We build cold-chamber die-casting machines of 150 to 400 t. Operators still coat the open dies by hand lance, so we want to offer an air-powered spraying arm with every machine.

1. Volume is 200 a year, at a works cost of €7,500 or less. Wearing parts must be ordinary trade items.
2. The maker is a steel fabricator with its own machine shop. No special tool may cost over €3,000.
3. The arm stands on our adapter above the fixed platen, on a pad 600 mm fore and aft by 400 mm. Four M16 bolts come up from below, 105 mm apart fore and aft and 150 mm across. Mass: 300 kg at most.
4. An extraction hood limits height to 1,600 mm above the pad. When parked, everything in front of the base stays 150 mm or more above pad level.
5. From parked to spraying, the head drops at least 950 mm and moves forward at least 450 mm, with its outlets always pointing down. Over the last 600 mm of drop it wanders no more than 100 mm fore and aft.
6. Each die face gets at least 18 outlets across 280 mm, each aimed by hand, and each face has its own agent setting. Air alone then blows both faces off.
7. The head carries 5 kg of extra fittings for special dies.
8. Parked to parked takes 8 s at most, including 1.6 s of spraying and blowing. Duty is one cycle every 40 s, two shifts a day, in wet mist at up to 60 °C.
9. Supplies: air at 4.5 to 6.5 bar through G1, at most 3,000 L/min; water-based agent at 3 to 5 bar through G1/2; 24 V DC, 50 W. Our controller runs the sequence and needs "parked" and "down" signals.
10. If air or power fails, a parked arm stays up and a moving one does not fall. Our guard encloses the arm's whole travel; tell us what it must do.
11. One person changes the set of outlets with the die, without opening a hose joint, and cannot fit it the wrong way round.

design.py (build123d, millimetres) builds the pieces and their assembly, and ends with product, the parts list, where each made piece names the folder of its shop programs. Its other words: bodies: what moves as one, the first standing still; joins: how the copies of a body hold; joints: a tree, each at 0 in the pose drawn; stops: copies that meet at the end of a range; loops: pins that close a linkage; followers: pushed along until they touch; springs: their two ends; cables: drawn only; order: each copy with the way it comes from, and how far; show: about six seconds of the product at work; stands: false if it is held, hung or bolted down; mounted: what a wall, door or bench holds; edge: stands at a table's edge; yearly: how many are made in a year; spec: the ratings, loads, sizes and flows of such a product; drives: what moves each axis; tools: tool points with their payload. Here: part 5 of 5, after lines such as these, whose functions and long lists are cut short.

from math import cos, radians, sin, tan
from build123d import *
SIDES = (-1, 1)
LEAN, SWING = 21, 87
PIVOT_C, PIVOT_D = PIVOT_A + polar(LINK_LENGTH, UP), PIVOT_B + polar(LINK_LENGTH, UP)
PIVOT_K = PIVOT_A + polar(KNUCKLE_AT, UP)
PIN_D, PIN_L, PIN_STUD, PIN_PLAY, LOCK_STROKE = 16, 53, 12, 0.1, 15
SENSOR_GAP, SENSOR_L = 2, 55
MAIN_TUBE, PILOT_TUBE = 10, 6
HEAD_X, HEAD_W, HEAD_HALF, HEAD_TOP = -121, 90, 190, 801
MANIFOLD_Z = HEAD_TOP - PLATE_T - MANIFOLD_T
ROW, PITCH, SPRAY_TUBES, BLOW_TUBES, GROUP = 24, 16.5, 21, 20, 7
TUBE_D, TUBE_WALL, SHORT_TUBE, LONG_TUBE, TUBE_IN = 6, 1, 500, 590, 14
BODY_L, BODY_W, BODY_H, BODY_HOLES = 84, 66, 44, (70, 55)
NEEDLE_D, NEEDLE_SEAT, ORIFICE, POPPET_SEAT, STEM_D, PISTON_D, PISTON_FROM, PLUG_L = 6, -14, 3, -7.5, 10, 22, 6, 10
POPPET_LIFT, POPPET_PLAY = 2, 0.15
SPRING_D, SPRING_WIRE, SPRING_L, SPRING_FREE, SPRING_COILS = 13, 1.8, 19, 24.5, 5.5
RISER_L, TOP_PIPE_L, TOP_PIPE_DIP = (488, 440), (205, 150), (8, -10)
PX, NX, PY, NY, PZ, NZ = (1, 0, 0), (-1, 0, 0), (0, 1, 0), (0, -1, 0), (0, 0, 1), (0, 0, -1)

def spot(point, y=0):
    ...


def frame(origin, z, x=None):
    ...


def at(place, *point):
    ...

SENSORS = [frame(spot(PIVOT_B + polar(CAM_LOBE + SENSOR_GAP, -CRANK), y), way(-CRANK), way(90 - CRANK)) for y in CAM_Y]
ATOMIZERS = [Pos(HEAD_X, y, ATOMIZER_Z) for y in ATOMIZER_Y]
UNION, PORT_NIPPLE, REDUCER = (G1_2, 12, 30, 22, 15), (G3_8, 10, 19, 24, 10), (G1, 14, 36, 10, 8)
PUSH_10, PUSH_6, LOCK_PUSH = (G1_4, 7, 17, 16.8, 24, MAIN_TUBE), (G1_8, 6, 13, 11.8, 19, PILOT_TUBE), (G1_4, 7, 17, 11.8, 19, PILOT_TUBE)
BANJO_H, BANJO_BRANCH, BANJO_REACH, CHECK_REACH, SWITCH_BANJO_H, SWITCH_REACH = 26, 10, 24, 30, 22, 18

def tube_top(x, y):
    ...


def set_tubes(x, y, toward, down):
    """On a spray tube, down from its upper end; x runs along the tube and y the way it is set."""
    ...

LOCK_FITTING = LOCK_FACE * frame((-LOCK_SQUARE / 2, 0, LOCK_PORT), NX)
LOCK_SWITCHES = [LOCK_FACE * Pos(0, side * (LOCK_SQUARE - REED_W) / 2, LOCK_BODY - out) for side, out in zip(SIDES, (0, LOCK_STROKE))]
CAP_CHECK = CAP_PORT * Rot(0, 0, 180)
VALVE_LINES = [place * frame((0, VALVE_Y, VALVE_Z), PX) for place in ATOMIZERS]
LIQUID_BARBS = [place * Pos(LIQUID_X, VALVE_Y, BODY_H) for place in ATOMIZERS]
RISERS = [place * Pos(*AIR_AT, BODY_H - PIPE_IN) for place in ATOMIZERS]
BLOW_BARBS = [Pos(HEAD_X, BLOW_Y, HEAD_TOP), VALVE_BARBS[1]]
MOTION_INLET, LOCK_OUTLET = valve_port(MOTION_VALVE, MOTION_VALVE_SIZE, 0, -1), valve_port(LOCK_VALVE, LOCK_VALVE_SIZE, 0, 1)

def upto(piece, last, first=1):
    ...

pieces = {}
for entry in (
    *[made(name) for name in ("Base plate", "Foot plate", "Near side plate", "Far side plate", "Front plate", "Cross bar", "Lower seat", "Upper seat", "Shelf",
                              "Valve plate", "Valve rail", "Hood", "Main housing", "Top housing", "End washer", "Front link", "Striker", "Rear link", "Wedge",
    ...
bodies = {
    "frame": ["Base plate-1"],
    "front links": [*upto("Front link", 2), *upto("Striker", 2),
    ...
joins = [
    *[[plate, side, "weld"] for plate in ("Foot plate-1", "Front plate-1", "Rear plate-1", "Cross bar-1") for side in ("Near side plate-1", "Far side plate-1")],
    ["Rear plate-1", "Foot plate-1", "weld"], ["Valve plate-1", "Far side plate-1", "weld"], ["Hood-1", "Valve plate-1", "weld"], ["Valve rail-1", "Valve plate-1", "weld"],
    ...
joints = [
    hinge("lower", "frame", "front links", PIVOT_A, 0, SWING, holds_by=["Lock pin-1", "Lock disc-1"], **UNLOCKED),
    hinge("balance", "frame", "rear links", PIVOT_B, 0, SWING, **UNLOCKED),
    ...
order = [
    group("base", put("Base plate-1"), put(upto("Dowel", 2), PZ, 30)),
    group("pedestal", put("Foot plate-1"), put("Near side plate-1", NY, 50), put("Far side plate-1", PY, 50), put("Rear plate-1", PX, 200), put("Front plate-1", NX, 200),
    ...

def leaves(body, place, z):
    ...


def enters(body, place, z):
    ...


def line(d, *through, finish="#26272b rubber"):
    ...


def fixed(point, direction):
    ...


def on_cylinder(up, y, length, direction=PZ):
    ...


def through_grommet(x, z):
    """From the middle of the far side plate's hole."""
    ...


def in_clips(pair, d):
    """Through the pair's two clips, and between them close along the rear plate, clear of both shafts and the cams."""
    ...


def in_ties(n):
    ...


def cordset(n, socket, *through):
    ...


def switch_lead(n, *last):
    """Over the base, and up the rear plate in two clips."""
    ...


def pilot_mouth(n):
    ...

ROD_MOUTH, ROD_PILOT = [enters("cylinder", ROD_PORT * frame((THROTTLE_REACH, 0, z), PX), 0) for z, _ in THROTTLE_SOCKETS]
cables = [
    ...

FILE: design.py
    line(PILOT_TUBE, pilot_mouth(0), fixed((470, 129, 67), (-1, -0.5, -0.5)), fixed((384, 144, 50), (-1, 0.5, 0.4)), fixed((343, 153, 98), (-0.4, -0.3, 1)),
         through_grommet(10, 8), fixed((356, 55, 140), (0.3, -1, 0.2)), *in_clips(1, PILOT_TUBE),
         fixed((463, 45, 591), (-0.55, 0.75, 0.4)), fixed((423, 72, 597), (-0.95, 0.3, 0)), on_cylinder(-97, 59, 125, (0.6, 0.75, -0.2)), ROD_PILOT),
    line(PILOT_TUBE, pilot_mouth(1), fixed((454, 142, 71), (-1, -0.4, -0.5)), fixed((373, 159, 56), (-1, 0.4, 0.3)), fixed((318, 154, 108), (-0.3, -0.8, 1)),
         through_grommet(-8, 8), fixed((336, 52, 127), (0.4, -1, -0.2)), *in_clips(0, PILOT_TUBE),
         fixed((445, -26, 606), (-0.8, 0, 0.6)), fixed((402, -26, 649), (-0.4, 0, 0.9)), on_cylinder(-54, -26, 200, (0.2, 0, 1)), *in_ties(1),
         enters("cylinder", CAP_CHECK * frame((CHECK_REACH, 0, PORT_NIPPLE[3] / 2), PX), 0)),
    line(PILOT_TUBE, leaves("frame", LOCK_OUTLET, LOCK_PUSH[4]), fixed((500, 185, 160), (-1, 0, 0.3)), fixed((425, 150, 205), (-0.4, -1, 0.5)),
         fixed((425, 66, 300), (0.3, -0.1, 1)), enters("frame", LOCK_FITTING, PUSH_6[4])),

    switch_lead(0, fixed((451, 21, 358), (1, -0.2, 0.1)), fixed((564, 58, 364), (0.6, 1, 0.9)), enters("frame", LOCK_SWITCHES[0], 0)),
    switch_lead(1, fixed((439, 17, 368), (1, 0.1, 0.5)), fixed((548, -3, 391), (1, 1, 0.5)), enters("frame", LOCK_SWITCHES[1], 0)),
    switch_lead(2, fixed((441, -26, 366), (1, 0.2, 0.4)), fixed((502, -42, 412), (0.2, -0.5, 1)), enters("frame", SENSORS[0], SENSOR_L)),
    switch_lead(3, fixed((441, -56, 366), (1, 0.2, 0.4)), fixed((501, -70, 424), (0, -1, 0.8)), enters("frame", SENSORS[1], SENSOR_L)),
    cordset(4, 1, fixed((468, 166, 24), (-0.1, -1, 0.1)), fixed((457, 115, 28), (-0.3, -1, 0.3)), fixed((425, 82, 77), (-0.6, 0.3, 1))),
    cordset(5, 3, fixed((479, 165, 24), NY), fixed((495, 86, 24), NY), fixed((486, 67, 41), (-0.5, 0, 1))),
    cordset(6, 0, fixed((525, 170, 25), (0.8, -1, 0.2)), fixed((566, 112, 80), (0.2, 0, 1))),
    cordset(7, 2, fixed((541, 168, 25), (0.6, -1, 0.3)), fixed((593, 118, 78), (1, 0, 0.3))),
    cordset(8, 4, fixed((418, 312, 109), (0, 0.2, 1))),
    cordset(9, 5, fixed((442, 309, 105), (-0.2, 0.4, 1))),
    cordset(10, 6, fixed((500, 314, 93), (1, 0.4, 0.5)), fixed((538, 312, 128), (0.5, -0.2, 1))),
    cordset(11, 7, fixed((508, 330, 92), (0, 1, 0.6)), fixed((489, 361, 166), (0.2, -0.1, 1))),
]

COMB_TIP = (HEAD_X, 0, MANIFOLD_Z + TUBE_IN - SHORT_TUBE)
NOZZLES = [set_tubes(side * ROW, 0, (-side, 0, 0), LONG_TUBE - 3).position for side in SIDES]
SPRAYING, DRY = {"poppet 1": POPPET_LIFT, "poppet 2": POPPET_LIFT}, {"poppet 1": 0, "poppet 2": 0}

product = {
    "name": "Pneumatic linkage sprayer for die casting",
    "yearly": 200,
    "pieces": pieces,
    "bodies": bodies,
    "joins": joins,
    "joints": joints,
    "loops": [{"between": ["rear links", "carrier"], "at": spot(PIVOT_D), "axis": PY}, {"between": ["piston", "front links"], "at": spot(PIVOT_K), "axis": PY}],
    "stops": [{"joint": "lower", "at": SWING, "between": ["Striker-1", "Stop rod-1"]}, {"joint": "balance", "at": 0, "between": ["Wedge-1", "Stop rod-3"]},
              *[{"joint": f"poppet {n}", "at": lift, "between": [f"Poppet-{n}", f"{other}-{n}"]} for n in (1, 2)
                for lift, other in ((0, "Atomizer body"), (POPPET_LIFT, "Spring plug"))]],
    "followers": [{"joint": f"absorber {n}", "between": [f"Absorber button-{n}", striker], "toward": 1} for n, striker in enumerate(upto("Striker", 2) + upto("Wedge", 2), 1)],
    "springs": [{"copy": f"Poppet spring-{n}", "from": ["carrier", at(place, 0, 0, BODY_L / 2 - PLUG_L)],
                 "to": [f"poppet {n}", at(place, 0, 0, BODY_L / 2 - PLUG_L - SPRING_L)]}
                for n, place in enumerate(VALVE_LINES, 1)],
    # Rated with the regulator at 5 bar, peak with it open to the line's 6.5: the cylinder's pull, and the lock's less its spring.
    "drives": [{"joint": "stroke", "by": ["Cylinder barrel-1", "Piston rod-1"], "rated": 2260, "peak": 2940, "speed": 290},
               {"joint": "lock", "by": ["Lock cylinder-1", "Lock rod-1"], "rated": 300, "peak": 400, "speed": 100}],
    "tools": [{"on": "Manifold-1", "at": COMB_TIP, "payload_kg": 5}],
    "cables": cables,
    "order": order,
    "show": [{"move": {"lock": LOCK_STROKE}, "seconds": 0.3}, {"move": {"lower": SWING}, "seconds": 1.6}, {"move": SPRAYING, "seconds": 0.8}, {"move": DRY, "seconds": 0.8},
             {"move": {"lower": 0}, "seconds": 2.1}, {"move": {"lock": 0}, "seconds": 0.4}],
    # It is bolted to the fixed platen, and works inside the casting machine's guard, which keeps hands from the links.
    "stands": False,
    "mounted": ["Base plate-1"],
    "edge": [-1, 0, 0],
    "spec": {"grams": 240000, "volts": 24, "watts": 50, "mates": [["Base plate-1", "M16"], ["Supply block-1", "G1"], ["Strainer-1", "G1/2"]],
             "work": [{"drive": "stroke", "by": "fluid", "out": "lower", "travel": SWING, "rated": 2260}],
             "loads": [{"in": "Supply block-1", "bar": 6.5}, {"in": "Manifold-1", "bar": 6.5}],
             "flows": [flow for n, (place, nozzle) in enumerate(zip(ATOMIZERS, NOZZLES), 1) for flow in (
                 {"of": "air", "bar": 6, "in": at(RISERS[n - 1], 0, 0, RISER_L[n - 1] - 20), "out": nozzle, "bore": 3},
                 {"of": "water", "bar": 4, "in": at(LIQUID_BARBS[n - 1], 0, 0, 20), "out": nozzle, "open": {f"poppet {n}": POPPET_LIFT}, "shut": {f"poppet {n}": 0}})]
             + [{"of": "air", "bar": 6, "in": at(BLOW_BARBS[0], 0, 0, 20), "out": tube_top(0, PITCH / 2) - Vector(0, 0, SHORT_TUBE - 3), "bore": 3}]},
}
